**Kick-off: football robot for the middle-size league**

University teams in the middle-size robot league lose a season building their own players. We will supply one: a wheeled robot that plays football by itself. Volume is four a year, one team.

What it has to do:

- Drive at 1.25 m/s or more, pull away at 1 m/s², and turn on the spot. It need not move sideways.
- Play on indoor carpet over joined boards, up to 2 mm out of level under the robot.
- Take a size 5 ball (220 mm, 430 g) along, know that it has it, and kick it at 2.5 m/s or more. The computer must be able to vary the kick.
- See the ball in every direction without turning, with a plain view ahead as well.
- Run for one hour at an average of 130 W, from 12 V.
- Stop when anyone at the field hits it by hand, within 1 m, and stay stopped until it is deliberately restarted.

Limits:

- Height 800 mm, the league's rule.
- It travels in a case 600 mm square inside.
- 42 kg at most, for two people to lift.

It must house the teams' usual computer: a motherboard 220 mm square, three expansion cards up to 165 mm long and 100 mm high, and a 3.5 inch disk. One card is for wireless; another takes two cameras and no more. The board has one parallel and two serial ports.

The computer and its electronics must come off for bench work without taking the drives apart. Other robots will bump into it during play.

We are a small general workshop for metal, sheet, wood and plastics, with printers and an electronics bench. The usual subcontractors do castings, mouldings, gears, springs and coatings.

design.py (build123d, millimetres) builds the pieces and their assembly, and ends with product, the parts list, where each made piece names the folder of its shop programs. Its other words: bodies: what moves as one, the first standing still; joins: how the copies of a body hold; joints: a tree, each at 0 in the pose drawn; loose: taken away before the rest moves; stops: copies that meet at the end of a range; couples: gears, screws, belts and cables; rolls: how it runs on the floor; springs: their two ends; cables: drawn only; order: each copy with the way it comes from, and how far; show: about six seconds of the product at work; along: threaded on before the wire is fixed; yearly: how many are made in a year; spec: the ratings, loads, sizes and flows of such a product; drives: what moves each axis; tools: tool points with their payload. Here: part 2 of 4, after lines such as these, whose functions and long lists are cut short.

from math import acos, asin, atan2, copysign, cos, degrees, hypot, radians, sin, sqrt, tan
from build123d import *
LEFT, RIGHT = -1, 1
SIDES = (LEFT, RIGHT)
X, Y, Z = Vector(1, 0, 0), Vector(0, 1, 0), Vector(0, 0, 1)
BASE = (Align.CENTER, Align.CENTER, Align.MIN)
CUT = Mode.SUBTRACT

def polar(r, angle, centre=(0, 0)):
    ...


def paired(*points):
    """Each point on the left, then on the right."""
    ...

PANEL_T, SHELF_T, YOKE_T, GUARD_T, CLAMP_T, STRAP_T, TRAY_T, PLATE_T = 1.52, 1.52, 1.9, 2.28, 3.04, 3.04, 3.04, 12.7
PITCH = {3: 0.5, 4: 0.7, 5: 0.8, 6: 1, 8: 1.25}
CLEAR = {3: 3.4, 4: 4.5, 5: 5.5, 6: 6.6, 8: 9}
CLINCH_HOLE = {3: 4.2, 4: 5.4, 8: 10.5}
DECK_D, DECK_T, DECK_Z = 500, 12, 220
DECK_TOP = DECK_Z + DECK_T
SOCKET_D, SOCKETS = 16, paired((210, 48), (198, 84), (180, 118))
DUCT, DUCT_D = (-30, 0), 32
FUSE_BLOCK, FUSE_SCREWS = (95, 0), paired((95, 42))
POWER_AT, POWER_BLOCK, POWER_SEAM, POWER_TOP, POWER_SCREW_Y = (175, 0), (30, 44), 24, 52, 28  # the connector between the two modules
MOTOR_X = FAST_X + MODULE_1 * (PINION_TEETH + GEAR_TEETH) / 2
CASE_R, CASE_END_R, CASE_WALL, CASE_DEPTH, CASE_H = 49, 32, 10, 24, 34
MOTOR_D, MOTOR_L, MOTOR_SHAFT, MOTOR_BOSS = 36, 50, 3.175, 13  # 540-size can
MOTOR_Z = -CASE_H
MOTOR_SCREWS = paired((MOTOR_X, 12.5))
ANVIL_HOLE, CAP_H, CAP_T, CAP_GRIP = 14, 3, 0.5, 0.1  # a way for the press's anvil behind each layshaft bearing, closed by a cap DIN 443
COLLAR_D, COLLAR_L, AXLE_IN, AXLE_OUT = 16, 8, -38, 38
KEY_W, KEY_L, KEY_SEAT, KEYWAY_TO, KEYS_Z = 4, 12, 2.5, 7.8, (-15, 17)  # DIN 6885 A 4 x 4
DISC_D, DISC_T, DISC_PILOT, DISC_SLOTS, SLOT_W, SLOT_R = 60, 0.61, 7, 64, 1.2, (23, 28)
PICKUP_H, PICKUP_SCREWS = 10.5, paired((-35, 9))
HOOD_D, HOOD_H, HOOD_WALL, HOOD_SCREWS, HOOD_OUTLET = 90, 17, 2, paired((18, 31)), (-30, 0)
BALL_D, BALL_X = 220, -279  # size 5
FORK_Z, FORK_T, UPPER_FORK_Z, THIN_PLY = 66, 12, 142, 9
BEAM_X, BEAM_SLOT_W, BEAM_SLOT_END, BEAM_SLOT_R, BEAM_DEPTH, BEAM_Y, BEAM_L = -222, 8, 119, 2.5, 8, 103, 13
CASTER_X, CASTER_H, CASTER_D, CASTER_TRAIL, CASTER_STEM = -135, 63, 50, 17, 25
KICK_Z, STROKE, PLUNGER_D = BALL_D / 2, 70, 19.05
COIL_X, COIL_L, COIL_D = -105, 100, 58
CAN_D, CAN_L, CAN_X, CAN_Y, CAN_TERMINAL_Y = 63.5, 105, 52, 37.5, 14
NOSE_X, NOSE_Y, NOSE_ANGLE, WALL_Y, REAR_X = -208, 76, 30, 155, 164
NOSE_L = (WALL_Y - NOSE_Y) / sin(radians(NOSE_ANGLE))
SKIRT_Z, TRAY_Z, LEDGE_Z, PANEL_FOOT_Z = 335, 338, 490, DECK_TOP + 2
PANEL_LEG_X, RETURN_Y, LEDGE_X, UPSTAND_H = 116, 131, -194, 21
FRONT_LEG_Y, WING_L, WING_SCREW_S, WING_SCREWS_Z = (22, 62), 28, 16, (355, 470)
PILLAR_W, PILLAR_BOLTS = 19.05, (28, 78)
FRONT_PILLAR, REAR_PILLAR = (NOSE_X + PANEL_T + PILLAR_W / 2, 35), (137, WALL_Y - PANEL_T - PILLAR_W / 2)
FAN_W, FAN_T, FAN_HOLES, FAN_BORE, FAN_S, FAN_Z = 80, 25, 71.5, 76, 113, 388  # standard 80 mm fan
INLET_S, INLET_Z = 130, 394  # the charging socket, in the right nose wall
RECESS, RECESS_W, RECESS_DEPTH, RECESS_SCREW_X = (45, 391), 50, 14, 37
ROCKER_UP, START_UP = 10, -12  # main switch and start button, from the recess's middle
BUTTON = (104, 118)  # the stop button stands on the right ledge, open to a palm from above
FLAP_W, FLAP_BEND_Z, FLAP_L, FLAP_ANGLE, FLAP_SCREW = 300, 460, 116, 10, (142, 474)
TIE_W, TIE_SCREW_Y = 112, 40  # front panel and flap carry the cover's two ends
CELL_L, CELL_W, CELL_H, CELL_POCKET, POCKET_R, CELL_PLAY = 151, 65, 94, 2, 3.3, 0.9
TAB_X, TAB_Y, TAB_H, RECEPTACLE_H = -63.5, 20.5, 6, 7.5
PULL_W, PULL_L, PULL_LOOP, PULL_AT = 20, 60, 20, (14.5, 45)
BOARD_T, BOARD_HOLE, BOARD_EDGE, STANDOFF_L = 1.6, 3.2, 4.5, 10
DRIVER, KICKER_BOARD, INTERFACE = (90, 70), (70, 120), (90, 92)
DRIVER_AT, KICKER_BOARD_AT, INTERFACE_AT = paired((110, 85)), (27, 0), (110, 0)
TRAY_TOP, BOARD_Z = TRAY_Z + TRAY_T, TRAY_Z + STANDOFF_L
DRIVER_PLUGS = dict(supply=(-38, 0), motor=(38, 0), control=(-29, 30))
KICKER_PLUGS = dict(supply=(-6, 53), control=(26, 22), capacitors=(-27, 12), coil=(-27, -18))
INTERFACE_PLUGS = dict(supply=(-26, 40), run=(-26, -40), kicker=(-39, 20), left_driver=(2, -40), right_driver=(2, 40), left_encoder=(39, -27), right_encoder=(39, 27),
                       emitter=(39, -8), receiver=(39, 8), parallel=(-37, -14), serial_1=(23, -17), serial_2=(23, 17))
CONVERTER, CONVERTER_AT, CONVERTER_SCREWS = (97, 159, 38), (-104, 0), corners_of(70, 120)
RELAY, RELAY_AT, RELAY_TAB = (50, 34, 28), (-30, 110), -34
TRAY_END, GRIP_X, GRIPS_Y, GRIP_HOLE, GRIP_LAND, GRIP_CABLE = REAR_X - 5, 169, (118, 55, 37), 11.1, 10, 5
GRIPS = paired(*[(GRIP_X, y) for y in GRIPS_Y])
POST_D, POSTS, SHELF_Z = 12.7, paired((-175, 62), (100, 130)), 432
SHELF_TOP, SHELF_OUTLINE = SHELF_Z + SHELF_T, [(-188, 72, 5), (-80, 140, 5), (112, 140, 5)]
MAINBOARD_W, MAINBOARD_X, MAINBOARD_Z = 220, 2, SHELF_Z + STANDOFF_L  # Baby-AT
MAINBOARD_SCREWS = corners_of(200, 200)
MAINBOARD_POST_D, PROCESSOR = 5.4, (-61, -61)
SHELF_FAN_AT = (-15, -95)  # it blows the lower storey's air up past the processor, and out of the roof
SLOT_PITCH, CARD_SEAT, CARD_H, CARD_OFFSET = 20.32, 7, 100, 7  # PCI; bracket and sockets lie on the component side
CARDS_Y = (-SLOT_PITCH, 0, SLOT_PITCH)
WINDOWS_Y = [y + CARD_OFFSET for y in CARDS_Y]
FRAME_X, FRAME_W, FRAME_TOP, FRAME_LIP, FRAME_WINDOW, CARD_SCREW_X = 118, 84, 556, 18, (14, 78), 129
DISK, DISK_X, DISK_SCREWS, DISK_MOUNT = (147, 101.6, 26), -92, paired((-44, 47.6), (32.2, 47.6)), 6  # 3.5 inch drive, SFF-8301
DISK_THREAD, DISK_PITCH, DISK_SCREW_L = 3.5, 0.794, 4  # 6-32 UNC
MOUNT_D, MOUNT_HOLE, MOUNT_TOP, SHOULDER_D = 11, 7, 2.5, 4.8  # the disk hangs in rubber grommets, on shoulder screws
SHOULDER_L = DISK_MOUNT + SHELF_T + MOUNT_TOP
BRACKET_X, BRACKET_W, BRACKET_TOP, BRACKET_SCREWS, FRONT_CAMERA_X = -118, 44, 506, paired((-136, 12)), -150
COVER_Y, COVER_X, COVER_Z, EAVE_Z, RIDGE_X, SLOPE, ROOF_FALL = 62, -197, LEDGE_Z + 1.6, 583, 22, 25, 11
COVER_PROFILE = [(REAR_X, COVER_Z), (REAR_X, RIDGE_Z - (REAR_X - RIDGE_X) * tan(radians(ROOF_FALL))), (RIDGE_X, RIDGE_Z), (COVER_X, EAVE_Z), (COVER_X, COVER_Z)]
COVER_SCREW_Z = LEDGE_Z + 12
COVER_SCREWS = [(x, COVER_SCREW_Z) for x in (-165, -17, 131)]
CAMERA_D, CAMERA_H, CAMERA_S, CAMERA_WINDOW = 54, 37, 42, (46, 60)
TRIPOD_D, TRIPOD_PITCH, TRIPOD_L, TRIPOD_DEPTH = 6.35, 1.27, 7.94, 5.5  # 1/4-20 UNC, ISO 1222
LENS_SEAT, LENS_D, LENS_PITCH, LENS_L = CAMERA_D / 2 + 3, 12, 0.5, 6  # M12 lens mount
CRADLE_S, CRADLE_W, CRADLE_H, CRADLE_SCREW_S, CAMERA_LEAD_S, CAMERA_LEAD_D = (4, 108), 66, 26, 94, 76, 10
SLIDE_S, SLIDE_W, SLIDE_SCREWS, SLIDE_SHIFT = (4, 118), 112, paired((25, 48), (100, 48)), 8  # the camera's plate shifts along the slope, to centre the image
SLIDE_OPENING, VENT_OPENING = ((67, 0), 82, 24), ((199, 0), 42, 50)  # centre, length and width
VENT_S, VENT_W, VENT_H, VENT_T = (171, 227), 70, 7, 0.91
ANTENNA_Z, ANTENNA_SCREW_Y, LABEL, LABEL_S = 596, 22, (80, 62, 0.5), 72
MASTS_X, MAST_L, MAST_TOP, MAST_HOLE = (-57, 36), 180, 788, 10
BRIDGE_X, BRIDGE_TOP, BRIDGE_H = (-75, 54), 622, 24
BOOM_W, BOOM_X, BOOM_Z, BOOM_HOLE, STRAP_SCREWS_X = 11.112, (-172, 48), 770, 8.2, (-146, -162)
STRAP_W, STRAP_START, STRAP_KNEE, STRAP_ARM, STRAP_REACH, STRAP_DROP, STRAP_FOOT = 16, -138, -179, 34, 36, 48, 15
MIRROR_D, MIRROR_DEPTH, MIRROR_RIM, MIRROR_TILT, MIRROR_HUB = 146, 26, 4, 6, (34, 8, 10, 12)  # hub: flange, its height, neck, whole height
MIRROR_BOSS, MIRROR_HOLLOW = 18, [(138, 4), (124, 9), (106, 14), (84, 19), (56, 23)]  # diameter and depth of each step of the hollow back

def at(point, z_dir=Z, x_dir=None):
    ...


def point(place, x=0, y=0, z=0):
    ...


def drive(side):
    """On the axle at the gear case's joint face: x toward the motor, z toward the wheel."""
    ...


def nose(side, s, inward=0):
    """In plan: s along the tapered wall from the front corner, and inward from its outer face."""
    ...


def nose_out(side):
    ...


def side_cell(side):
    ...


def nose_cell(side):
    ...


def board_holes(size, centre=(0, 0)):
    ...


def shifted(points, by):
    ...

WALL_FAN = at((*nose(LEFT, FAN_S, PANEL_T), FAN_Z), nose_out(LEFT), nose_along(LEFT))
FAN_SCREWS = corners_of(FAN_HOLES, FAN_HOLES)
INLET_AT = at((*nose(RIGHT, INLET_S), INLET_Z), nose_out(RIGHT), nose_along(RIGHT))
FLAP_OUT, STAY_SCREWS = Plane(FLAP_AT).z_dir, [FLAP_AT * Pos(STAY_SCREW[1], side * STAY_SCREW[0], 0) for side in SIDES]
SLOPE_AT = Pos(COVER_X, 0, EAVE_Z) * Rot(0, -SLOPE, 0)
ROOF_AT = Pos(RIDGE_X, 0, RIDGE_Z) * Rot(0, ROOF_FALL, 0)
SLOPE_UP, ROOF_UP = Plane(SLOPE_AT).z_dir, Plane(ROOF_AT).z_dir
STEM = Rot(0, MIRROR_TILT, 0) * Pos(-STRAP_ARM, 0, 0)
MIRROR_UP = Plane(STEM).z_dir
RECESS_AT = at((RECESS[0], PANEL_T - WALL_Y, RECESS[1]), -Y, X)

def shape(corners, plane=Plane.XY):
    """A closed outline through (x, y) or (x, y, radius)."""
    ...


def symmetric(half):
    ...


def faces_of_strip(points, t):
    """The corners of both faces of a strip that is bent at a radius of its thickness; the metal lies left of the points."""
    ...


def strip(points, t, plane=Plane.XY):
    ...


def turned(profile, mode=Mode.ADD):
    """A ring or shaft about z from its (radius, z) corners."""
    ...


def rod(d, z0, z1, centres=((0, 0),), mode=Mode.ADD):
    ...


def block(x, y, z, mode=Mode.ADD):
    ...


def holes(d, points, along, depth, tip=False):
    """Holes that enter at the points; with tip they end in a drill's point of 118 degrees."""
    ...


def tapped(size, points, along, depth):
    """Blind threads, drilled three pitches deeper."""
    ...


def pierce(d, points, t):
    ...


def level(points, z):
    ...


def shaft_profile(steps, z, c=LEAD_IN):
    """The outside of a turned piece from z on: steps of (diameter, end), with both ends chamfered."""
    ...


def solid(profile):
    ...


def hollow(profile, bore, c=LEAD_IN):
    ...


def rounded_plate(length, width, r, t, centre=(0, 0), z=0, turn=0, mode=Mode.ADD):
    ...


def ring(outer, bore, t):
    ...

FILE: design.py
def make_computer_shelf():
    t, top, edge = SHELF_T, FRAME_TOP - SHELF_Z, SHELF_OUTLINE[-1][0]
    with BuildPart() as part:
        extrude(shape(symmetric(SHELF_OUTLINE)), t)
        extrude(strip([(edge, 0), (FRAME_X + t, 0), (FRAME_X + t, top - t), (FRAME_X + FRAME_LIP, top - t)], t, Plane.XZ), FRAME_W / 2, both=True)
        with BuildSketch(Plane.YZ.offset(FRAME_X)):
            with Locations(*[(y, top / 2 + 6) for y in WINDOWS_Y]):
                RectangleRounded(*FRAME_WINDOW, 2)
        extrude(amount=t, mode=CUT)
        rod(CLINCH_HOLE[3], top - t, top, [(CARD_SCREW_X, y) for y in WINDOWS_Y], CUT)
        for d, points in ((CLEAR[5], POSTS), (MAINBOARD_POST_D, shifted(MAINBOARD_SCREWS, (MAINBOARD_X, 0))), (MOUNT_HOLE, shifted(DISK_SCREWS, (DISK_X, 0))), (CLINCH_HOLE[4], BRACKET_SCREWS),
                          (FAN_BORE, [SHELF_FAN_AT]), (CLEAR[4], shifted(FAN_SCREWS, SHELF_FAN_AT))):
            pierce(d, points, t)
    return part.part


def make_camera_bracket():
    t, top = SHELF_T, BRACKET_TOP - SHELF_TOP
    with BuildPart() as part:
        extrude(strip([(-28, 0), (0, 0), (0, top), (-54, top)], t, Plane.XZ), BRACKET_W / 2, both=True)
        pierce(CLEAR[4], shifted(BRACKET_SCREWS, (-BRACKET_X, 0)), t)
        rod(CLEAR[6], top - t, top, [(FRONT_CAMERA_X - BRACKET_X, 0)], CUT)
    return part.part


def board(size):
    with BuildPart() as part:
        Box(*size, BOARD_T, align=BASE)
        pierce(BOARD_HOLE, board_holes(size), BOARD_T)
    return part.part


def make_driver_board():
    return board(DRIVER)


def make_kicker_board():
    return board(KICKER_BOARD)


def make_interface_board():
    return board(INTERFACE)


# ---------------------------------------------------------------- housing; the panels' heights count from the floor
def side_panel():
    """The right one: tapered nose, side, rear return, ledge and the upstand for the cover."""
    t, bend_z, knee = PANEL_T, LEDGE_Z - 2 * PANEL_T, nose(RIGHT, NOSE_L)
    start, end, seat = knee[0] + 4, REAR_X - 4, COVER_Y - PANEL_T
    with BuildPart() as part:
        extrude(strip([(REAR_X, RETURN_Y), (REAR_X, WALL_Y), knee, nose(RIGHT, 3)], t, Plane.XY.offset(PANEL_FOOT_Z)), bend_z - PANEL_FOOT_Z, Z)
        block((NOSE_X - 5, PANEL_LEG_X), (0, WALL_Y + 1), (0, SKIRT_Z), CUT)  # battery bay
        extrude(strip([(WALL_Y, bend_z - 5), (WALL_Y, LEDGE_Z), (seat, LEDGE_Z), (seat, LEDGE_Z + UPSTAND_H)], t, Plane.YZ.offset(start)), end - start, X)
        extrude(strip([(seat + 9, LEDGE_Z), (seat, LEDGE_Z), (seat, LEDGE_Z + UPSTAND_H)], t, Plane.YZ.offset(start)), start - LEDGE_X, -X)
        tongue = [(start, seat + 8), (start, WALL_Y - 2 * t - 1), nose(RIGHT, NOSE_L - 4 * t - 2), nose(RIGHT, (LEDGE_X - NOSE_X) / cos(radians(NOSE_ANGLE))), (LEDGE_X, seat + 8)]
        extrude(shape(tongue, Plane.XY.offset(LEDGE_Z)), t, -Z)
        for x in ((start - 2, start), (end, REAR_X + 1)):  # bend reliefs
            block(x, (0, WALL_Y), (bend_z - 1, bend_z), CUT)
        holes(CLEAR[5], [(REAR_PILLAR[0], WALL_Y, DECK_TOP + z) for z in PILLAR_BOLTS], -Y, t)
        holes(CLEAR[4], [(*nose(RIGHT, WING_SCREW_S), z) for z in WING_SCREWS_Z], -nose_out(RIGHT), t)
        holes(CLINCH_HOLE[4], [(x, seat, z) for x, z in COVER_SCREWS], -Y, t)
        holes(CLINCH_HOLE[4], [(REAR_X, *FLAP_SCREW)], -X, t)
    return part.part


def make_right_panel():
    with BuildPart() as part:
        add(side_panel())
        holes(SOCKET_D + 0.3, [point(INLET_AT)], -nose_out(RIGHT), PANEL_T)
        holes(SOCKET_D + 0.3, [(*BUTTON, LEDGE_Z)], -Z, PANEL_T)
    return part.part


def make_left_panel():
    with BuildPart() as part:
        mirror(side_panel(), Plane.XZ)
        holes(FAN_BORE, [point(WALL_FAN)], nose_out(LEFT), PANEL_T)
        holes(CLEAR[4], [point(WALL_FAN, *p) for p in FAN_SCREWS], nose_out(LEFT), PANEL_T)
        with BuildSketch(Plane(RECESS_AT)):
            RectangleRounded(RECESS_W, RECESS_W, 2)
            with Locations((-RECESS_SCREW_X, 0), (RECESS_SCREW_X, 0)):
                Circle(CLEAR[4] / 2)
        extrude(amount=PANEL_T, mode=CUT)
    return part.part


def make_front_panel():
    t = PANEL_T
    corner, top = NOSE_Y - t / cos(radians(NOSE_ANGLE)), LEDGE_Z - 2 * t - 1.5
    with BuildPart() as part:
        extrude(strip([nose(RIGHT, WING_L, t), (NOSE_X, corner), (NOSE_X, -corner), nose(LEFT, WING_L, t)], t, Plane.XY.offset(SKIRT_Z)), top - SKIRT_Z, Z)
        extrude(strip([(LEDGE_X - 0.5, LEDGE_Z), (NOSE_X, LEDGE_Z), (NOSE_X, top - 1)], t, Plane.XZ), corner - 2.5, both=True)
        block((COVER_X - 1, LEDGE_X), (-TIE_W / 2 - 2, TIE_W / 2 + 2), (LEDGE_Z - t, LEDGE_Z), CUT)  # bend reliefs
        extrude(strip([(COVER_X + t, LEDGE_Z + UPSTAND_H), (COVER_X + t, LEDGE_Z), (COVER_X - 2, LEDGE_Z)], t, Plane.XZ), TIE_W / 2, both=True)
        for side in SIDES:
            holes(CLINCH_HOLE[4], [(COVER_X + t, side * TIE_SCREW_Y, COVER_SCREW_Z)], X, t)
            block((NOSE_X, NOSE_X + t), [side * y for y in FRONT_LEG_Y], (PANEL_FOOT_Z, SKIRT_Z))
            holes(CLEAR[5], [(NOSE_X, side * FRONT_PILLAR[1], DECK_TOP + z) for z in PILLAR_BOLTS], X, t)
            holes(CLINCH_HOLE[4], [(*nose(side, WING_SCREW_S, t), z) for z in WING_SCREWS_Z], -nose_out(side), t)
    return part.part


def make_switch_panel():
    t, half, end = PANEL_T, RECESS_W / 2 + 0.5, RECESS_SCREW_X + 8
    with BuildPart() as part:
        extrude(strip([(end, 0), (half, 0), (half, -RECESS_DEPTH), (-half, -RECESS_DEPTH), (-half, 0), (-end, 0)], t, Plane.XZ), half + 3, both=True)
        block((-9.6, 9.6), (ROCKER_UP - 6.45, ROCKER_UP + 6.45), (-RECESS_DEPTH - t, -RECESS_DEPTH), CUT)  # for a 19 x 13 rocker switch
        rod(SOCKET_D + 0.3, -RECESS_DEPTH - t, -RECESS_DEPTH, [(0, START_UP)], CUT)
        rod(CLINCH_HOLE[4], -t, 0, [(-RECESS_SCREW_X, 0), (RECESS_SCREW_X, 0)], CUT)
    return part.part


def make_rear_flap():
    with BuildPart() as part:
        extrude(strip([(0, LEDGE_Z), (0, FLAP_BEND_Z), polar(FLAP_L, FLAP_ANGLE - 90, (0, FLAP_BEND_Z))], PANEL_T, Plane.XZ), FLAP_W / 2, both=True)
        block((0, PANEL_T), (-TIE_W / 2, TIE_W / 2), (LEDGE_Z, LEDGE_Z + UPSTAND_H))
        holes(CLEAR[4], [(0, side * y, z) for side in SIDES for y, z in (FLAP_SCREW, (TIE_SCREW_Y, COVER_SCREW_Z))], X, PANEL_T)
        holes(CLEAR[4], [place.position - REAR_X * X for place in STAY_SCREWS], FLAP_OUT, PANEL_T)
    return part.part


def make_cover_band():
    t = PANEL_T
    with BuildPart() as part:
        extrude(strip(COVER_PROFILE, t, Plane.XZ), COVER_Y, both=True)
        with BuildSketch(Plane.YZ.offset(COVER_X)):
            with Locations((0, BRACKET_TOP + CAMERA_H)):
                RectangleRounded(*CAMERA_WINDOW, 3)
        extrude(amount=t, mode=CUT)
        with BuildSketch(Plane(SLOPE_AT)):
            for centre, length, width in (SLIDE_OPENING, VENT_OPENING):
                with Locations(centre):
                    RectangleRounded(length, width, 6)
        extrude(amount=-t, mode=CUT)
        holes(CLINCH_HOLE[4], [point(SLOPE_AT, *p) for p in SLIDE_SCREWS], -SLOPE_UP, t)
        holes(CLEAR[4], [(COVER_X, side * TIE_SCREW_Y, COVER_SCREW_Z) for side in SIDES], X, t)
        holes(CLINCH_HOLE[4], [(REAR_X, side * TIE_SCREW_Y, COVER_SCREW_Z) for side in SIDES], -X, t)
        holes(MAST_HOLE, [point(SLOPE_AT, (MASTS_X[0] - COVER_X) / cos(radians(SLOPE)) - 0.3)], -SLOPE_UP, t)
        holes(MAST_HOLE, [point(ROOF_AT, (MASTS_X[1] - RIDGE_X) / cos(radians(ROOF_FALL)))], -ROOF_UP, t)
        holes(CLEAR[3], [(REAR_X, side * ANTENNA_SCREW_Y, ANTENNA_Z) for side in SIDES], -X, t)
        holes(6, [(REAR_X, 0, ANTENNA_Z)], -X, t)
    return part.part


def make_cover_side():
    with BuildPart() as part:
        extrude(shape(faces_of_strip(COVER_PROFILE, PANEL_T)[1]), PANEL_T, Z)
        pierce(CLEAR[4], COVER_SCREWS, PANEL_T)
    return part.part


def make_mast_bridge():
    half = COVER_Y - PANEL_T
    with BuildPart() as part:
        extrude(strip([(half, -BRIDGE_H), (half, 0), (-half, 0), (-half, -BRIDGE_H)], TRAY_T, Plane.YZ.offset(BRIDGE_X[0])), BRIDGE_X[1] - BRIDGE_X[0], X)
        rod(CLINCH_HOLE[8], -TRAY_T, 0, [(x, 0) for x in MASTS_X], CUT)
    return part.part


def make_roof_vent():
    """A cap over the opening in the slope; the warm air leaves at its two open sides."""
    front, back = VENT_S
    with BuildPart() as part:
        extrude(strip([(front, 0), (front, VENT_H), (back, VENT_H), (back, 0)], VENT_T, Plane.XZ), VENT_W / 2, both=True)
    return part.part


CRADLE_HOLES = ((CLEAR[6], CAMERA_S), (CAMERA_LEAD_D, CAMERA_LEAD_S), (CLEAR[4], CRADLE_SCREW_S))


def make_camera_plate():
    with BuildPart() as part:
        rounded_plate(SLIDE_S[1] - SLIDE_S[0], SLIDE_W, 4, PANEL_T, (sum(SLIDE_S) / 2, 0))
        with BuildSketch():
            with Locations(*SLIDE_SCREWS):
                SlotCenterToCenter(2 * SLIDE_SHIFT, CLEAR[4])
        extrude(amount=PANEL_T, mode=CUT)
        for d, s in CRADLE_HOLES:
            pierce(d, [(s, 0)], PANEL_T)
    return part.part


def make_cradle():
    t, half, (front, back) = PANEL_T, CRADLE_W / 2, CRADLE_S
    with BuildPart() as part:
        extrude(strip([(-half, CRADLE_H), (-half, 0), (half, 0), (half, CRADLE_H)], t, Plane.YZ.offset(front)), back - 4 - front, X)
        extrude(strip([(back - 6, 0), (back, 0), (back, CRADLE_H)], t, Plane.XZ), half - 4, both=True)
        for d, s in CRADLE_HOLES:
            pierce(d, [(s, 0)], t)
    return part.part


def make_label():
    with BuildPart() as part:
        rounded_plate(*LABEL[:2], 2, LABEL[2])
    return part.part


def make_plug_label():
    """It reads: 100 V. After drawing this plug, keep off the socket for 2 minutes."""
    with BuildPart() as part:
        rounded_plate(POWER_BLOCK[0] - 4, POWER_BLOCK[1] - 4, 2, LABEL[2])
    return part.part


# ---------------------------------------------------------------- mirror and its arm
def make_boom():
    with BuildPart() as part:
        block(BOOM_X, (-BOOM_W / 2, BOOM_W / 2), (-BOOM_W / 2, BOOM_W / 2))
        holes(BOOM_HOLE, [(x, 0, BOOM_W / 2) for x in MASTS_X], -Z, BOOM_W)
        holes(3, [(x, 0, BOOM_W / 2) for x in STRAP_SCREWS_X], -Z, BOOM_W)
    return part.part


def make_mirror_strap():
    """It carries the mirror's stem; its front end bears on the mirror's back and holds the tilt."""
    toe = STRAP_REACH + MIRROR_HUB[3] / tan(radians(STRAP_DROP))
    front = [point(STEM, -x, 0, z) for x, z in ((toe + STRAP_FOOT, -MIRROR_HUB[3]), (toe, -MIRROR_HUB[3]), (STRAP_REACH, 0))]
    with BuildPart() as part:
        extrude(strip([*[(p.X, p.Z) for p in front], (0, 0), (STRAP_START - STRAP_KNEE, 0)], STRAP_T, Plane.XZ), STRAP_W / 2, both=True)
        pierce(CLEAR[3], [(x - STRAP_KNEE, 0) for x in STRAP_SCREWS_X], STRAP_T)
        holes(CLEAR[5], [point(STEM)], MIRROR_UP, STRAP_T)
    return part.part


MIRROR_HUB_PROFILE = shaft_profile([MIRROR_HUB[:2], MIRROR_HUB[2:]], 0)
MIRROR_TAP = 12


def make_mirror_hub():
    with BuildPart() as part:
        turned(hollow(MIRROR_HUB_PROFILE, CLEAR[5], 0))
    return part.part


def make_mirror_back():
    return ring(MIRROR_D, CLEAR[5], SHELF_T)


def make_mirror():
    r, apex = MIRROR_D / 2, -MIRROR_RIM - MIRROR_DEPTH
    with BuildPart() as part:
        with BuildSketch(Plane.XZ):
            with BuildLine():
                Polyline((0, apex), (0, 0), (r, 0), (r, -MIRROR_RIM))
                Bezier((r, -MIRROR_RIM), (r / 2, apex), (0, apex))  # a parabola
            make_face()
        revolve(axis=Axis.Z)
        for d, depth in MIRROR_HOLLOW:
            turned([(MIRROR_BOSS / 2, 0), (d / 2, 0), (d / 2, -depth), (MIRROR_BOSS / 2, -depth)], CUT)
        tapped(5, [(0, 0, 0)], -Z, MIRROR_TAP)
    return part.part


# ---------------------------------------------------------------- bought parts
def make_screw(kind, size, length):
    """cap: ISO 4762, button: ISO 7380, pan: ISO 7045 and tapping screws, hex: ISO 4017."""
    head, height = {"cap": ({3: 5.5, 4: 7, 5: 8.5, 6: 10, 8: 13}.get(size), size), "button": ({3: 5.7, 4: 7.6, 5: 9.5, 6: 10.5, TRIPOD_D: 11.1, 8: 14}.get(size), 0.55 * size),
                    "pan": (1.87 * size, 0.8 * size), "hex": (1.6 * size, 0.7 * size)}[kind]
    with BuildPart() as part:
        rod(size, -length, 0)
        if kind == "hex":
            with BuildSketch():
                RegularPolygon(head / 2, 6, major_radius=False)
            extrude(amount=height)
        else:
            crown = {"cap": 0.1, "button": 0.75, "pan": 0.5}[kind] * height
            turned([(0, 0), (head / 2, 0), (head / 2, height, crown), (0, height)])
            with BuildSketch(Plane.XY.offset(height)):
                RegularPolygon(0.32 * size, 6, major_radius=False)
            extrude(amount=-0.55 * height, mode=CUT)
    return part.part


def make_nut(size, flats, height, flange=0):
    with BuildPart() as part:
        with BuildSketch():
            RegularPolygon(flats / 2, 6, major_radius=False)
        extrude(amount=height)
        if flange:
            rod(flange, 0, 1.1)
        pierce(size, [(0, 0)], height)
    return part.part


def make_lock_nut():
    """ISO 10511 M4."""
    with BuildPart() as part:
        add(make_nut(4, 7, 3.2))
        turned([(2, 3.2), (3.3, 3.2), (2.8, 5), (2, 5)])
    return part.part


def make_pin(d, z0, z1):
    with BuildPart() as part:
        turned(solid(shaft_profile([(d, z1)], z0, 0.1 * d)))
    return part.part


def make_insert(size, barrel, length, flange, height):
    """Clinch nuts and T-nuts: the flange stands on z = 0, the barrel goes down into the hole."""
    with BuildPart() as part:
        turned(hollow([(barrel / 2, -length), (barrel / 2, 0), (flange / 2, 0), (flange / 2, height)], size, 0))
    return part.part


def make_key():
    with BuildPart() as part:
        with BuildSketch(Plane.YZ):
            SlotOverall(KEY_L, KEY_W, rotation=90)
        extrude(amount=KEY_W)
    return part.part


def make_case_cap():
    """A drawn steel cup; its rim stands on z = 0."""
    r, bore = (ANVIL_HOLE + CAP_GRIP) / 2, (ANVIL_HOLE + CAP_GRIP) / 2 - CAP_T
    with BuildPart() as part:
        turned([(bore, 0), (r, 0), (r, CAP_H, 2 * CAP_T), (0, CAP_H), (0, CAP_H - CAP_T), (bore, CAP_H - CAP_T, CAP_T)])
    return part.part


def make_grommet(d, t):
    r = d / 2
    with BuildPart() as part:
        turned([(r - 2, -2), (r + 3, -2), (r + 3, 0), (r, 0), (r, t), (r + 3, t), (r + 3, t + 2), (r - 2, t + 2)])
    return part.part


def make_cable_grip():
    r, bore = GRIP_HOLE / 2 - 0.05, GRIP_CABLE / 2 + 0.05
    with BuildPart() as part:
        turned([(bore, -4), (r - 0.5, -4), (r + 0.5, -0.6), (r + 0.5, -0.1), (r, -0.1), (r, TRAY_T), (r + 1.5, TRAY_T), (r + 1.5, TRAY_T + 3), (bore, TRAY_T + 3)])
    return part.part


def make_motor_stator():
    with BuildPart() as part:
        turned(solid(shaft_profile([(10, -MOTOR_L), (MOTOR_D, 0), (MOTOR_BOSS, 4.5)], -MOTOR_L - 4)))
        rod(24, -MOTOR_L + 3, -7, mode=CUT)
        rod(MOTOR_SHAFT + 0.05, -MOTOR_L - 3, 4.5, mode=CUT)
        holes(3, level(shifted(MOTOR_SCREWS, (-MOTOR_X, 0)), 0), -Z, 5.5)
        for side in SIDES:
            block((-2.4, 2.4), (side * 12, side * 12.8), (-MOTOR_L - 7, -MOTOR_L))
    return part.part


def make_motor_rotor():
    with BuildPart() as part:
        turned(solid(shaft_profile([(MOTOR_SHAFT, -45), (8, -35), (23, -9), (MOTOR_SHAFT, 20)], -MOTOR_L - 2, 0.3)))
    return part.part


def make_pickup():
    gap = -AXLE_IN - CASE_H + DISC_T / 2
    with BuildPart() as part:
        block((-39.5, -21), (-13, 13), (0, PICKUP_H))
        block((-31.5, -21), (-13, 13), (gap - 1, gap + 1), CUT)
        pierce(3.2, PICKUP_SCREWS, PICKUP_H)
    return part.part


def make_caster_stem():
    with BuildPart() as part:
        rod(8, -11, CASTER_STEM)
        with BuildSketch():
            RegularPolygon(8.5, 6, major_radius=False)
        extrude(amount=-4)
    return part.part


CASTER_BALL = Vector(CASTER_TRAIL, 0, CASTER_D / 2 - CASTER_H)


def make_caster_body():
    with BuildPart() as part:
        with Locations(CASTER_BALL):
            Sphere(CASTER_D / 2, rotation=(90, 0, 0))
        block((-20, 50), (-30, 6.5), (0, -70), CUT)
        extrude(shape([(-6, -5), (9, -5), (28, -26), (2, -34)], Plane.XZ.offset(-6.6)), 5, Y)
        rod(22, -4.05, -13)
        rod(8.05, -4, -11.05, mode=CUT)
        with Locations(at(CASTER_BALL + 7 * Y, -Y)):
            Cylinder(4, 22, align=BASE)
    return part.part


def make_caster_ball():
    with BuildPart() as part:
        Sphere(CASTER_D / 2, rotation=(90, 0, 0))
        block((-30, 30), (6.4, 30), (-30, 30), CUT)
        holes(8.05, [(0, 7, 0)], -Y, 22.05)
    return part.part


def make_battery():
    with BuildPart() as part:
        Box(CELL_L, CELL_W, CELL_H, align=BASE)
        fillet(part.edges().filter_by(Axis.Z), 2)
        for y in (-TAB_Y, TAB_Y):  # 4.8 mm tabs
            block((TAB_X - 2.4, TAB_X + 2.4), (y - 0.4, y + 0.4), (CELL_H, CELL_H + TAB_H))
            block((TAB_X - 4, TAB_X + 4), (y - 4, y + 4), (CELL_H, CELL_H + 1))
    return part.part


def make_receptacle():
    with BuildPart() as part:
        rounded_plate(8.5, 5, 1, RECEPTACLE_H - 1)
        block((-2.4, 2.4), (-0.38, 0.38), (0, TAB_H - 1), CUT)  # its sprung jaws pinch the 0.8 mm tab
    return part.part

def make_pull_strap():
    with BuildPart() as part:
        block((-PULL_L / 2, PULL_L / 2), (-PULL_W / 2, PULL_W / 2), (0, 1))
        extrude(shape([(-12, 1), (-12, PULL_LOOP, 11), (12, PULL_LOOP, 11), (12, 1), (11, 1), (11, PULL_LOOP - 1, 10), (-11, PULL_LOOP - 1, 10), (-11, 1)], Plane.XZ), PULL_W / 2, both=True)
    return part.part


def make_capacitor():
    with BuildPart() as part:
        turned(solid(shaft_profile([(CAN_D, CAN_L)], 0, 1)))
        rod(9, -7, 0, paired((0, CAN_TERMINAL_Y)))
    return part.part


def make_bleed_resistor():
    """It lies between a capacitor's terminals, and is drawn in the capacitor's place."""
    with BuildPart() as part:
        rod(11.5, -6, -5, paired((0, CAN_TERMINAL_Y)))
        for d, half in ((0.8, 11), (5, 7.5)):  # wire and body
            with Locations(at((0, -half, -5.5), Y)):
                Cylinder(d / 2, 2 * half, align=BASE)
        rod(9, -6, -5, paired((0, CAN_TERMINAL_Y)), CUT)
    return part.part


def make_beam_sensor():
    with BuildPart() as part:
        block((-3.8, 3.8), (0, BEAM_L), (0, BEAM_DEPTH))
        with Locations((0, 0, BEAM_DEPTH / 2)):
            Sphere(2.5)
    return part.part


def make_fuse_block():
    with BuildPart() as part:
        rounded_plate(50, 96, 4, 3)
        rounded_plate(50, 72, 3, 26)
        for y in (-27, -9, 9, 27):  # blade fuses
            block((-9.5, 9.5), (y - 2.5, y + 2.5), (26, 36))
        pierce(4, shifted(FUSE_SCREWS, (-FUSE_BLOCK[0], 0)), 3)
    return part.part


def contacts(poles):
    return [polar(4, 360 * k / poles) for k in range(poles)]


def make_socket(poles):
    with BuildPart() as part:
        turned([(0, -24), (6, -24), (6, -19), (SOCKET_D / 2, -19), (SOCKET_D / 2, 0), (10, 0), (10, 2), (7, 2), (7, 10), (0, 10)])
        rod(2, 4, 10, contacts(poles), CUT)
    return part.part


PLUG_H = 36


def make_plug(poles):
    with BuildPart() as part:
        turned([(7, 2), (9.5, 2), (9.5, 14), (8, 15), (8, 28), (5.5, PLUG_H), (0, PLUG_H), (0, 10), (7, 10)])
        rod(2, 5, 10, contacts(poles))
    return part.part


def power_nose(play):
    """The plug's nose, with one corner cut off as its key."""
    x, y = POWER_BLOCK[0] / 2 - 3 + play, POWER_BLOCK[1] / 2 - 3 + play
    return shape([(-x, -y), (x, -y), (x, y - 5), (x - 5, y), (-x, y)], Plane.XY.offset(POWER_SEAM))


def make_power_socket():
    with BuildPart() as part:
        rounded_plate(POWER_BLOCK[0], 2 * POWER_SCREW_Y + 12, 3, 3)
        rounded_plate(*POWER_BLOCK, 2, POWER_SEAM)
        extrude(power_nose(0.1), 12, -Z, mode=CUT)
        pierce(4, paired((0, POWER_SCREW_Y)), 3)
    return part.part


def make_power_plug():
    with BuildPart() as part:
        rounded_plate(*POWER_BLOCK, 2, POWER_TOP - POWER_SEAM, z=POWER_SEAM)
        extrude(power_nose(0), 11.5, -Z)
    return part.part


def make_start_button():
    with BuildPart() as part:
        turned([(0, -19), (7, -19), (7, -12), (SOCKET_D / 2, -12), (SOCKET_D / 2, 0), (9, 0), (9, 3), (6.5, 3), (6.5, 6, 1), (0, 6)])
    return part.part


def make_stop_button():
    with BuildPart() as part:
        turned([(0, -32), (7, -32), (7, -12), (SOCKET_D / 2, -12), (SOCKET_D / 2, 0), (10, 0), (10, 4), (6, 4), (6, 9), (14, 9), (14, 16, 4), (0, 17)])
    return part.part


def make_rocker():
    with BuildPart() as part:
        block((-10.5, 10.5), (-7.5, 7.5), (0, 2))
        block((-9.5, 9.5), (-6.35, 6.35), (-11, 0))
        block((-3.9, 3.9), (-2.4, 2.4), (-17, -11))
        extrude(shape([(-8, 2), (8, 2), (8, 5)], Plane.XZ), 5, both=True)
    return part.part


def make_relay():
    with BuildPart() as part:
        rounded_plate(*RELAY[:2], 2, RELAY[2])
        block((RELAY_TAB - 7, 0), (-8, 8), (0, 2))
        pierce(CLEAR[4], [(RELAY_TAB, 0)], 2)
    return part.part


def make_converter():
    length, width, height = CONVERTER
    with BuildPart() as part:
        Box(length, width, height, align=BASE)
        with Locations((0, 0, height)):
            with GridLocations(0, 12, 1, 10):
                Box(70, 4, 3, mode=CUT)
        holes(3, level(CONVERTER_SCREWS, 0), Z, 7)
    return part.part


def make_mainboard():
    with BuildPart() as part:
        Box(MAINBOARD_W, MAINBOARD_W, BOARD_T, align=BASE)
        for y in (-2 * SLOT_PITCH, *CARDS_Y):
            block((-10, 75), (y - 4.5, y + 4.5), (BOARD_T, BOARD_T + 15))
            block((-7, 72), (y - 0.8, y + 0.8), (BOARD_T + CARD_SEAT, BOARD_T + 15), CUT)
        rounded_plate(54, 54, 1, 9, PROCESSOR)  # processor in its socket
        with Locations((*PROCESSOR, 9)):
            with GridLocations(6.5, 0, 8, 1):  # its heat sink
                Box(2.5, 50, 13, align=BASE)
        rounded_plate(50, 50, 4, 10, PROCESSOR, 22)
        rod(46, 22, 32, [PROCESSOR], CUT)
        rod(22, 22, 31, [PROCESSOR])
        for k in range(4):  # memory
            block((-80, 28), (62 + 9 * k, 65 + 9 * k), (BOARD_T, 27))
        block((-75, -47), (-14, 14), (BOARD_T, 5))  # chipset
        block((45, 92), (92, 102), (BOARD_T, 14))  # power header
        block((20, 92), (-104, -95), (BOARD_T, 11))  # parallel and serial headers
        block((-92, -36), (38, 47), (BOARD_T, 11))  # disk header
        pierce(4, MAINBOARD_SCREWS, BOARD_T)
    return part.part


def card(length):
    """An expansion card; z = 0 is the lower edge of its fingers."""
    top = FRAME_TOP - MAINBOARD_Z - BOARD_T - CARD_SEAT
    with BuildPart() as part:
        block((FRAME_X - length, FRAME_X - 0.8), (-0.8, 0.8), (9, CARD_H))
        block((MAINBOARD_X - 6.5, MAINBOARD_X + 71.5), (-0.8, 0.8), (0, 9))
        bracket = (CARD_OFFSET - 9.2, CARD_OFFSET + 9.2)
        block((FRAME_X - 0.8, FRAME_X), bracket, (0, top + 0.8))
        block((FRAME_X, CARD_SCREW_X + 5), bracket, (top, top + 0.8))
        rod(4, top, top + 0.8, [(CARD_SCREW_X, CARD_OFFSET)], CUT)
        block((25, 55), (0.8, 4), (35, 65))
        block((FRAME_X - 15, FRAME_X - 0.8), (0.8, 2 * CARD_OFFSET - 0.8), (25, 78))  # sockets
    return part.part


def make_graphics_card():
    return card(165)


def make_network_card():
    return card(130)


def make_capture_card():
    return card(145)


def make_disk():
    with BuildPart() as part:
        rounded_plate(*DISK[:2], 3, -DISK[2])
        holes(DISK_THREAD, level(DISK_SCREWS, 0), -Z, 5)
    return part.part


def make_disk_mount():
    bore, neck, r = SHOULDER_D / 2, MOUNT_HOLE / 2, MOUNT_D / 2
    with BuildPart() as part:
        turned([(bore, -DISK_MOUNT), (r, -DISK_MOUNT), (r, 0), (neck, 0), (neck, SHELF_T), (r, SHELF_T), (r, SHELF_T + MOUNT_TOP), (bore, SHELF_T + MOUNT_TOP)])
    return part.part


def make_disk_screw():
    with BuildPart() as part:
        turned(solid(shaft_profile([(DISK_THREAD, -SHOULDER_L), (SHOULDER_D, 0), (MOUNT_D - 1, 2)], -SHOULDER_L - DISK_SCREW_L, 0.3)))
        with BuildSketch(Plane.XY.offset(2)):
            RegularPolygon(1.25, 6, major_radius=False)
        extrude(amount=-1.6, mode=CUT)
    return part.part


def ball_camera(lens, ears):
    """A ball on a foot, turned so that its lens and its two ears point as given."""
    centre = Vector(0, 0, CAMERA_H)
    with BuildPart() as part:
        turned([(0, 0), (20, 0), (20, 4), (8, 7), (8, 14), (0, 14)])
        with Locations(centre):
            Sphere(CAMERA_D / 2)
        with BuildSketch(Plane(origin=centre - 1 * lens, x_dir=ears, z_dir=lens)):
            RectangleRounded(CAMERA_D + 14, 22, 9)
        extrude(amount=14)
        with Locations(at(centre, lens)):
            Cylinder(9, LENS_SEAT, align=BASE)
        holes(LENS_D, [centre + LENS_SEAT * lens], -lens, LENS_L + 2)
        holes(TRIPOD_D, [(0, 0, 0)], Z, TRIPOD_DEPTH)
    return part.part


MIRROR_LENS = Vector(sin(radians(SLOPE)), 0, cos(radians(SLOPE)))


def make_mirror_camera():
    return ball_camera(MIRROR_LENS, Y.cross(MIRROR_LENS))


def make_front_camera():
    return ball_camera(-X, Y)


def make_lens():
    with BuildPart() as part:
        turned([(0, -LENS_L), (LENS_D / 2, -LENS_L), (LENS_D / 2, 0), (8, 0), (8, 12), (7, 13), (5, 13), (4, 11), (0, 11.5)])
    return part.part


def make_antenna():
    with BuildPart() as part:
        rounded_plate(60, 14, 4, 7)
        holes(3, [(side * ANTENNA_SCREW_Y, 0, 0) for side in SIDES], Z, 6)
    return part.part


def make_fan_frame():
    with BuildPart() as part:
        rounded_plate(FAN_W, FAN_W, 4, -FAN_T)
        rod(FAN_BORE, 0, -FAN_T + 2, mode=CUT)
        with BuildSketch(Plane.XY.offset(-FAN_T)):
            Circle(FAN_BORE / 2)
            Circle(15, mode=CUT)
            Rectangle(FAN_W, 4, mode=CUT)
            Rectangle(4, FAN_W, mode=CUT)
        extrude(amount=2, mode=CUT)
        rod(8, -FAN_T + 2, -6)
        rod(4.3, 0, -FAN_T, FAN_SCREWS, CUT)
    return part.part


def make_fan_impeller():
    with BuildPart() as part:
        rod(30, -FAN_T + 2.1, -3)
        rod(8.05, -FAN_T, -5.95, mode=CUT)
        with PolarLocations(24.5, 7):
            with Locations((0, 0, -12)):
                Box(22, 19, 1, rotation=(40, 0, 0))
    return part.part


GUARD_WIRE = 1.6


def make_fan_guard():
    eyes, reach = FAN_SCREWS, FAN_HOLES / sqrt(2)
    with BuildPart() as part:
        rod(8, 0, GUARD_WIRE, eyes)
        with PolarLocations((reach + 8) / 2, 4, 45):
            Box(reach - 8, GUARD_WIRE, GUARD_WIRE, align=BASE)
        pierce(4.3, eyes, GUARD_WIRE)
        with Locations((0, 0, GUARD_WIRE + 0.3)):
            for r in (10, 17, 24, 31, 38):
                Torus(r, GUARD_WIRE / 2 - 0.2)
    return part.part


def make_ball():
    with BuildPart() as part:
        Sphere(BALL_D / 2)
    return part.part


# ---------------------------------------------------------------- wiring
def lead(d, finish, *corners):
    """A cable on the frame: straight runs between the corners, and bends of a little over three diameters."""
    corners = [Vector(c) for c in corners]
    ways = [(b - a).normalized() for a, b in zip(corners, corners[1:])]
    through = [(corners[0], ways[0])]
    for corner, a, b in zip(corners[1:], ways, ways[1:]):
        back = 3.4 * d * tan(radians(a.get_angle(b) / 2))
        through += [(corner - back * a, a), (corner + back * b, b)]
    through.append((corners[-1], ways[-1]))
    return {"d": d, "finish": finish, "through": [["frame", [round(v, 2) for v in p], [round(v, 3) for v in way]] for p, way in through]}


def plug(centre, offset, z=BOARD_Z + BOARD_T):
    return centre[0] + offset[0], centre[1] + offset[1], z


def jumper(d, finish, a, b, z):
    """Up from a, across at the height z, and down to b."""
    return lead(d, finish, a, (a[0], a[1], z), (b[0], b[1], z), b)


def raised(p, z):
    return p[0], p[1], z


RED, BLACK, PALE, GREY, BLUE = "#b5261e plastic", "black rubber", "#e4e0d2 plastic", "#9a9a96 plastic", "#2b4f9e plastic"
FUSE_TOP, RELAY_TOP, CONVERTER_TOP = DECK_TOP + 26, TRAY_TOP + RELAY[2], TRAY_TOP + CONVERTER[2]
FUSE_END, POWER_FACE, LANE_Y, LANES_Z = FUSE_BLOCK[0] + 25, POWER_AT[0] - POWER_BLOCK[0] / 2, 18, (267, 277)
CONVERTER_END, SWITCH_Y = CONVERTER_AT[0] + CONVERTER[0] / 2, PANEL_T - WALL_Y + RECESS_DEPTH + 17
HEADER_TOP, TERMINAL_H, GAP_Y, GAP_X = MAINBOARD_Z + 11, 11, 147, -196
CONVERTER_FRONT, FRONT_LENS_Z = CONVERTER_END - CONVERTER[0], BRACKET_TOP + CAMERA_H
camera_tail = lambda y: [point(SLOPE_AT, s, y, z) for s, z in ((CAMERA_S + 8, 15.5), (CAMERA_LEAD_S, 15.5), (CAMERA_LEAD_S, -22))]
rocker_tail = lambda dx, dz, run: [(RECESS[0] + dx, SWITCH_Y + y, RECESS[1] + ROCKER_UP + dz) for y in (0, run)]
start_tail = lambda dx: [(RECESS[0] + dx, SWITCH_Y + y, RECESS[1] + START_UP) for y in (2, 20)]
stop_tail = lambda dy, z: [(BUTTON[0] + dx, BUTTON[1] + dy, h) for dx, h in ((0, LEDGE_Z - 32), (0, 444), (18, 444), (18, z))]
inlet_tail = lambda dx: [point(INLET_AT, dx, 0, -depth) for depth in (24, 42)]
relay_top = lambda dx, dy, z=RELAY_TOP: (RELAY_AT[0] + dx, RELAY_AT[1] + dy, z)
fan_tail = [point(WALL_FAN, 24, -35, -FAN_T - out) for out in (0, 16)]
interface = {name: plug(INTERFACE_AT, offset) for name, offset in INTERFACE_PLUGS.items()}
kicker = {name: plug(KICKER_BOARD_AT, offset) for name, offset in KICKER_PLUGS.items()}
drivers = [{name: plug(centre, offset) for name, offset in DRIVER_PLUGS.items()} for centre in DRIVER_AT]


def battery_leads(side):
    plus, minus = (point(side_cell(side), TAB_X, y, CELL_H + 4.5) for y in (TAB_Y, -TAB_Y))
    inner, outer = sorted((point(nose_cell(side), TAB_X, y, CELL_H + 4.5) for y in (TAB_Y, -TAB_Y)), key=lambda p: abs(p.Y))
    front, back = FUSE_BLOCK[0] - 17, FUSE_BLOCK[0] + 17
    return [lead(3, PALE, plus, raised(tuple(plus), 311), (plus.X, side * 120, 311), (front, side * 27, 311), (front, side * 27, FUSE_TOP)),
            lead(3, BLACK, minus, (minus.X - side * 11, minus.Y, 262), (minus.X - side * 11, minus.Y, 317), (minus.X - side * 11, side * 120, 317), (back, side * 27, 317), (back, side * 27, FUSE_TOP)),
            lead(3, RED, inner, (30, side * 30, inner.Z), (front, side * 9, 320), (front, side * 9, FUSE_TOP)),
            lead(3, BLACK, outer, (-30, side * 120, outer.Z), (back, side * 9, outer.Z), (back, side * 9, FUSE_TOP))]


def side_leads(side):
    """From the boards, round under the flap to the three plugs on the deck; from their sockets to motor, encoder and beam."""
    k = SIDES.index(side)
    (motor, encoder, beam), grips = SOCKETS[3 * k:3 * k + 3], GRIPS[3 * k:3 * k + 3]
    top, under, driver = DECK_TOP + PLUG_H, DECK_TOP - 24, drivers[k]
    counter, eye, control = interface[("left_encoder", "right_encoder")[k]], interface[("emitter", "receiver")[k]], interface[("left_driver", "right_driver")[k]]
    low, high = sorted((point(drive(side), MOTOR_X, y, MOTOR_Z - MOTOR_L - 5) for y in (-12.4, 12.4)), key=lambda p: p.Z)
    pickup = point(drive(side), *HOOD_OUTLET, -CASE_H - PICKUP_H)
    sensor = (BEAM_X, side * (BEAM_Y + 10), FORK_Z + FORK_T)
    cans = [(CAN_X - 7, side * (CAN_Y + j * CAN_TERMINAL_Y), DECK_Z - CAN_D / 2) for j in SIDES]
    return [
        lead(GRIP_CABLE, PALE, driver["motor"], raised(driver["motor"], 384), raised(grips[0], 384), raised(grips[0], 316), (205, side * 96, 314), raised(motor, 312), raised(motor, top)),
        lead(GRIP_CABLE, PALE, counter, raised(counter, 380), raised(grips[1], 380), raised(grips[1], 308), raised(encoder, 296), raised(encoder, top)),
        lead(GRIP_CABLE, GREY, eye, raised(eye, 394), raised(grips[2], 394), raised(grips[2], 294), raised(beam, 290), raised(beam, top)),
        jumper(3, GREY, control, driver["control"], 382),
        *[lead(2.5, finish, (motor[0] + dx, motor[1], under), (motor[0] + dx, motor[1], end.Z), (165, side * 84, end.Z), (130, end.Y, end.Z), end) for finish, end, dx in ((RED, low, 2), (BLACK, high, -2))],
        lead(4, BLACK, pickup, (pickup.X, side * 104, pickup.Z), (40, side * 104, 110), (120, side * 124, 124), (198, side * 124, 130), raised(encoder, 172), raised(encoder, under)),
        lead(3, BLACK, sensor, raised(sensor, 92), (-150, side * 100, 92), (-70, side * 100, 92), (-70, side * 100, 206), (125, side * 118, 206), (150, side * 118, 182), raised(beam, 182), raised(beam, under)),
        *[lead(2.5, finish, end, (5, end[1], end[2]), (x, y, end[2]), (x, y, z), (45, side * 12, z), (62, side * 44, z), (128, side * 44, z), (142, side * LANE_Y, z), (POWER_FACE, side * LANE_Y, z))
          for finish, end, z, (x, y) in zip((RED, BLACK), cans, (252, 246), ((DUCT[0] - 1, side * 5), (DUCT[0] - 2, side * 10)))]]


def riser(y, z, up, top):
    """From the power plug forward over the fuse block, and up through the tray at up."""
    x, y_up = DUCT[0] + up[0], DUCT[1] + up[1]
    return [(POWER_FACE, y, z), (20, y, z), (x, y_up, z), (x, y_up, top)]


def kick_lead(finish, terminal, dy, y, up_y):
    end = plug(kicker[terminal], (0, dy), BOARD_Z + TERMINAL_H)
    return lead(2.5, finish, *riser(y, LANES_Z[1], (6, up_y), 376), raised(end, 376), end)


# Rails. Drive rail: the two side batteries, a 10 A fuse each, 12 V, 15 A peak, through the relay; it feeds both driver boards (6 V motors at
# half duty, 6 A rated, held to 12 A by the boards' limiters, on 1.5 mm2 leads and two poles a lead) and the kicker board's charger (3.15 A fuse).
# Kick rail: two capacitors, 100 V, 47 J, 12 A for the 50 ms that the kicker board's one-shot allows, to the coil; the board dumps them at a stop.
# A 10 kohm resistor across each capacitor brings it down to 8 V in 2 minutes when the power plug is drawn.
# Computer rail: the two nose batteries, a 7.5 A fuse each, 12 V, 5.5 A, through the main switch to the converter (5 V 12 A, of which 8 A are used;
# 12 V 2 A; -5 V, -12 V and power good), which feeds motherboard, disk, fans, cameras and interface board, and cuts off at 10.5 V.
# Stop circuit, 12 V 0.25 A: main switch, stop button, then the start button with the relay's second pole across it. That line is RUN: it holds
# the relay's coil, passes through the interface board, which reports it, and feeds each driver's gates and brake relay. A stop cuts the drive
# rail and lays a resistor across each motor, which has no other brake; nothing moves again until the start button is pressed.
# Charging socket: a pair of poles for each rail, 3 A each, and two spare; they land on the battery side of relay and main switch.
# Drive rail, computer rail, capacitors and coil cross between the modules in the power connector, two poles each.
# Interface board: parallel and serial ports in; out to both drivers and the kicker board; in from both encoders, the beam and RUN.
# Both cameras go to the capture card, and the antenna to the network card; the cover's leads hang in loops, so that it lifts clear.
# Where one cable is drawn it holds all cores; the returns pass switch and relay unbroken to the fuse block's negative bus
cables = [
    *battery_leads(LEFT), *battery_leads(RIGHT), *side_leads(LEFT), *side_leads(RIGHT),
    *[lead(d, RED, (FUSE_END, y, 246), (POWER_FACE, y, 246)) for d, y in ((6, 10), (5, -10))],
    lead(5, BLUE, (DUCT[0] - 9, 0, KICK_Z + COIL_D / 2), (DUCT[0] - 9, 0, 262), (128, 0, 262), (146, 0, 248), (POWER_FACE, 0, 248)),
    kick_lead(RED, "capacitors", -2.54, LANE_Y - 2, 3), kick_lead(BLACK, "capacitors", 7.62, LANE_Y + 2, 7),
    kick_lead(BLUE, "coil", 2.54, 2 - LANE_Y, -3), kick_lead(BLUE, "coil", -2.54, -2 - LANE_Y, -7),
    lead(6, RED, *riser(LANE_Y, LANES_Z[0], (-6, 6), 395), relay_top(-6, -9, 395), relay_top(-6, -9)),
    lead(5, RED, *riser(-LANE_Y, LANES_Z[0], (-6, -6), 390), (48, -50, 390), *reversed(rocker_tail(3, 1, 36))),
    lead(4, RED, *rocker_tail(-3, -1, 20), (-20, -72, 362), (CONVERTER_END, -72, 362)),
    lead(2, BLUE, *rocker_tail(-3, 2, 10), (42, -95, 416), (56, -70, 416), (56, 60, 416), *reversed(stop_tail(3, 416))),
    lead(2, BLUE, *stop_tail(-3, 410), relay_top(18, 10, 410), relay_top(18, 10)),
    lead(3, BLUE, relay_top(2, 10), relay_top(2, 10, 384), (-20, 60, 384), (10, -40, 384), *reversed(start_tail(-2.5))),
    lead(2, BLUE, *start_tail(2.5), raised(interface["run"], 378), interface["run"]),
    lead(4, RED, *inlet_tail(2.5), relay_top(-16, -9, INLET_Z), relay_top(-16, -9)),
    lead(4, RED, *inlet_tail(-2.5), (-70, 30, 386), (-50, -30, 386), (20, -66, 386), *reversed(rocker_tail(3, -3, 28))),
    jumper(5, RED, relay_top(12, 0), drivers[1]["supply"], 391),
    jumper(5, RED, relay_top(12, -9), drivers[0]["supply"], 403),
    lead(4, RED, (RELAY_AT[0] + RELAY[0] / 2, 100, 362), (21, 100, 362), (21, 76, 382), raised(kicker["supply"], 382), kicker["supply"]),
    jumper(2.5, GREY, interface["kicker"], kicker["control"], 378),
    jumper(3, RED, (CONVERTER_END - 6, 60, CONVERTER_TOP), interface["supply"], 409),
    lead(6, "#d9a520 plastic", (CONVERTER_END, 72, 366), (-10, 72, 366), (40, 125, 378), (70, GAP_Y, 405), (70, GAP_Y, 481), (70, 97, 481), (70, 97, MAINBOARD_Z + 14)),
    lead(3, RED, (CONVERTER_END - 6, -42, CONVERTER_TOP), (CONVERTER_END - 6, -42, 394), (-2, -42, 394), (-2, -42, 418), (DISK_X + DISK[0] / 2, -42, 418)),
    lead(2, GREY, (DISK_X + DISK[0] / 2, 25, 420), (0, 25, 420), (0, GAP_Y, 420), (0, GAP_Y, 480), (-62, 42.5, 480), (-62, 42.5, HEADER_TOP)),
    *[lead(3, GREY, interface[name], raised(interface[name], 425), (x, -GAP_Y, 425), (x, -GAP_Y, 476), (x, -99.5, 476), (x, -99.5, HEADER_TOP)) for name, x in (("parallel", 36), ("serial_1", 82), ("serial_2", 66))],
    lead(2, BLACK, *fan_tail, (fan_tail[1].X, -CONVERTER[1] / 2, fan_tail[1].Z)),
    lead(2, BLACK, (SHELF_FAN_AT[0] - FAN_W / 2, -70, 415), (-70, -70, 415), (-70, -70, CONVERTER_TOP)),
    lead(2, RED, (CONVERTER_FRONT, -42, 365), (GAP_X, -42, 365), (GAP_X, -42, 455), (-130, -42, 480), (-50, -42, 500), (-50, -42, 560), (-120, -42, 575), *reversed(camera_tail(-1.7))),
    lead(2, RED, (CONVERTER_FRONT, 42, 365), (GAP_X, 42, 365), (GAP_X, 42, 455), (-128, 42, 480), (-128, 42, FRONT_LENS_Z), (*polar(CAMERA_D / 2, 60, (FRONT_CAMERA_X, 0)), FRONT_LENS_Z)),
    lead(3, PALE, *camera_tail(1.2), (-70, 34, 586), (152, WINDOWS_Y[2], 586), (152, WINDOWS_Y[2], 495), (FRAME_X, WINDOWS_Y[2], 495)),
    lead(3, PALE, (FRONT_CAMERA_X + CAMERA_D / 2, 0, FRONT_LENS_Z), (-100, 0, FRONT_LENS_Z), (-60, 34, 574), (144, WINDOWS_Y[2], 574), (144, WINDOWS_Y[2], 520), (FRAME_X, WINDOWS_Y[2], 520)),
    lead(2.5, BLACK, (REAR_X, 0, ANTENNA_Z), (146, 0, ANTENNA_Z), (146, -45, ANTENNA_Z), (146, -45, 455), (146, WINDOWS_Y[1], 455), (146, WINDOWS_Y[1], 505), (FRAME_X, WINDOWS_Y[1], 505)),
]


# ---------------------------------------------------------------- product
def made(folder, material, finish, **more):
    return {"folder": folder, "material": material, "finish": finish, **more}


def bought(name, material, finish, grams, *threads, **more):
    return {"bought": name, "material": material, "finish": finish, "grams": grams, **({"threads": list(threads)} if threads else {}), **more}


def standard(name, finish="zinc steel"):
    return {"bought": name, "finish": finish}


def thread(d, start, end, male=False, pitch=None):
    return {"male": male, "d": d, "pitch": pitch or PITCH[d], "from": list(start), "to": list(end)}


def locked(size, length, grams, kind="button head screw ISO 7380"):
    return bought(f"{kind} M{size} x {length} with DIN 267-27 locking coat", "steel", "zinc steel", grams, thread(size, (0, 0, 0), (0, 0, -length), True))


def n(name, *numbers):
    return [f"{name}-{k}" for k in numbers]


def first(name, count, start=1):
    return n(name, *range(start, start + count))


def put(copies, way=None, travel=0, **more):
    return {"put": [copies] if isinstance(copies, str) else copies, **({"from": list(way), "travel": travel} if way else {}), **more}


def group(name, *steps):
    return {"group": name, "steps": list(steps)}


def pressed(copies, into):
    return [[copy, into, "press"] for copy in copies]


AL, AL_SHEET, SHEET, STEEL, GEAR_STEEL, PLY = "aluminium 6061-T6", "aluminium 5052-H32", "steel DC01", "mild steel S235", "steel C45", "plywood"
PAINT, DARK_WOOD, BLACKENED, BRIGHT = "#1c1d1c paint", "#2a241b paint", "blackened steel", "aluminium"
MOTOR, CASTER, FAN_UNIT = "brushed DC motor 540, 6 V 8500 rpm 35 W", "ball castor 50 mm with M8 stem", "fan 80 x 25, 12 V 2 W"
POWER_CONNECTOR = "keyed power connector with latch, 8 poles 25 A"
MOTOR_POLES, ENCODER_POLES, BEAM_POLES, CHARGE_POLES = 4, 5, 3, 6  # no plug fits the socket of another kind
connector = lambda poles: f"keyed circular connector M16 with long bush, {poles} poles 7 A"
SOCKET_THREAD = thread(SOCKET_D, (0, 0, 0), (0, 0, -19), True, 1)
LENS_THREAD = thread(LENS_D, (0, 0, 0), (0, 0, -LENS_L), True, LENS_PITCH)
camera_threads = lambda lens: (thread(TRIPOD_D, (0, 0, 0), (0, 0, TRIPOD_DEPTH), False, TRIPOD_PITCH),
                               thread(LENS_D, CAMERA_H * Z + LENS_SEAT * lens, CAMERA_H * Z + (LENS_SEAT - LENS_L - 2) * lens, False, LENS_PITCH))
pieces = {
    "Deck": made("deck", PLY, DARK_WOOD), "Lower fork": made("lower_fork", PLY, DARK_WOOD), "Upper fork": made("upper_fork", PLY, DARK_WOOD),
    "Rear shelf": made("rear_shelf", PLY, DARK_WOOD), "Fork pad": made("fork_pad", "rubber NR", BLACK),
    "Leg": made("leg", AL, PAINT), "Foot": made("foot", AL, PAINT), "Rear guard": made("guard", AL_SHEET, PAINT),
    "Left side plate": made("left_side_plate", AL, PAINT), "Right side plate": made("right_side_plate", AL, PAINT), "Cross bar": made("cross_bar", AL, PAINT),
    "Gear case": made("gear_case", AL, PAINT), "Motor pinion": made("motor_pinion", GEAR_STEEL, "steel"), "First gear": made("first_gear", GEAR_STEEL, "steel"),
    "Second gear": made("second_gear", GEAR_STEEL, "steel"), "Output gear": made("output_gear", GEAR_STEEL, "steel"),
    "Fast layshaft": made("fast_layshaft", GEAR_STEEL, "steel"), "Slow layshaft": made("slow_layshaft", GEAR_STEEL, "steel"),
    "Axle": made("axle", GEAR_STEEL, BLACKENED), "Bearing spacer": made("spacer", "free-cutting steel 11SMnPb30", BLACKENED), "Hub": made("hub", "aluminium 7075-T6", BRIGHT),
    "Wheel": made("wheel", AL, PAINT), "Tyre": made("tyre", "rubber NR", BLACK),
    "Encoder disc": made("encoder_disc", "stainless steel 304", "stainless steel"), "Encoder cover": made("encoder_cover", "PA12", "black plastic"),
    "Coil cheek": made("cheek", "acetal (POM)", "black plastic"), "Bobbin tube": made("bobbin", "acetal (POM)", "black plastic"),
    "Kick rod": made("kick_rod", "PA6", "#d8d4c4 plastic"), "Plunger iron": made("plunger_iron", STEEL, "zinc steel"),
    "Tail ring": made("tail_ring", STEEL, "zinc steel"), "Buffer": made("buffer", "TPU", BLACK), "Return spring": made("return_spring", "spring steel", "steel"),
    "Coil yoke": made("yoke", STEEL, "zinc steel"), "Capacitor box": made("capacitor_box", "PA12", "black plastic"),
    "Low battery clamp": made("low_clamp", STEEL, PAINT), "High battery clamp": made("high_clamp", STEEL, PAINT), "Battery stop": made("battery_stop", "aluminium 6063-T6", PAINT),
    "Battery cushion": made("cushion", "foam", BLACK), "Pillar": made("pillar", AL, PAINT), "Shelf post": made("shelf_post", AL, BRIGHT), "Tray": made("tray", AL_SHEET, PAINT),
    "Computer shelf": made("computer_shelf", SHEET, "zinc steel"), "Camera bracket": made("camera_bracket", AL_SHEET, PAINT),
    "Driver board": made("driver_board", "FR4", "green plastic"), "Kicker board": made("kicker_board", "FR4", "green plastic"), "Interface board": made("interface_board", "FR4", "green plastic"),
    "Left panel": made("left_panel", AL_SHEET, PAINT), "Right panel": made("right_panel", AL_SHEET, PAINT), "Front panel": made("front_panel", AL_SHEET, PAINT),
    "Switch panel": made("switch_panel", AL_SHEET, PAINT), "Rear flap": made("rear_flap", AL_SHEET, PAINT),
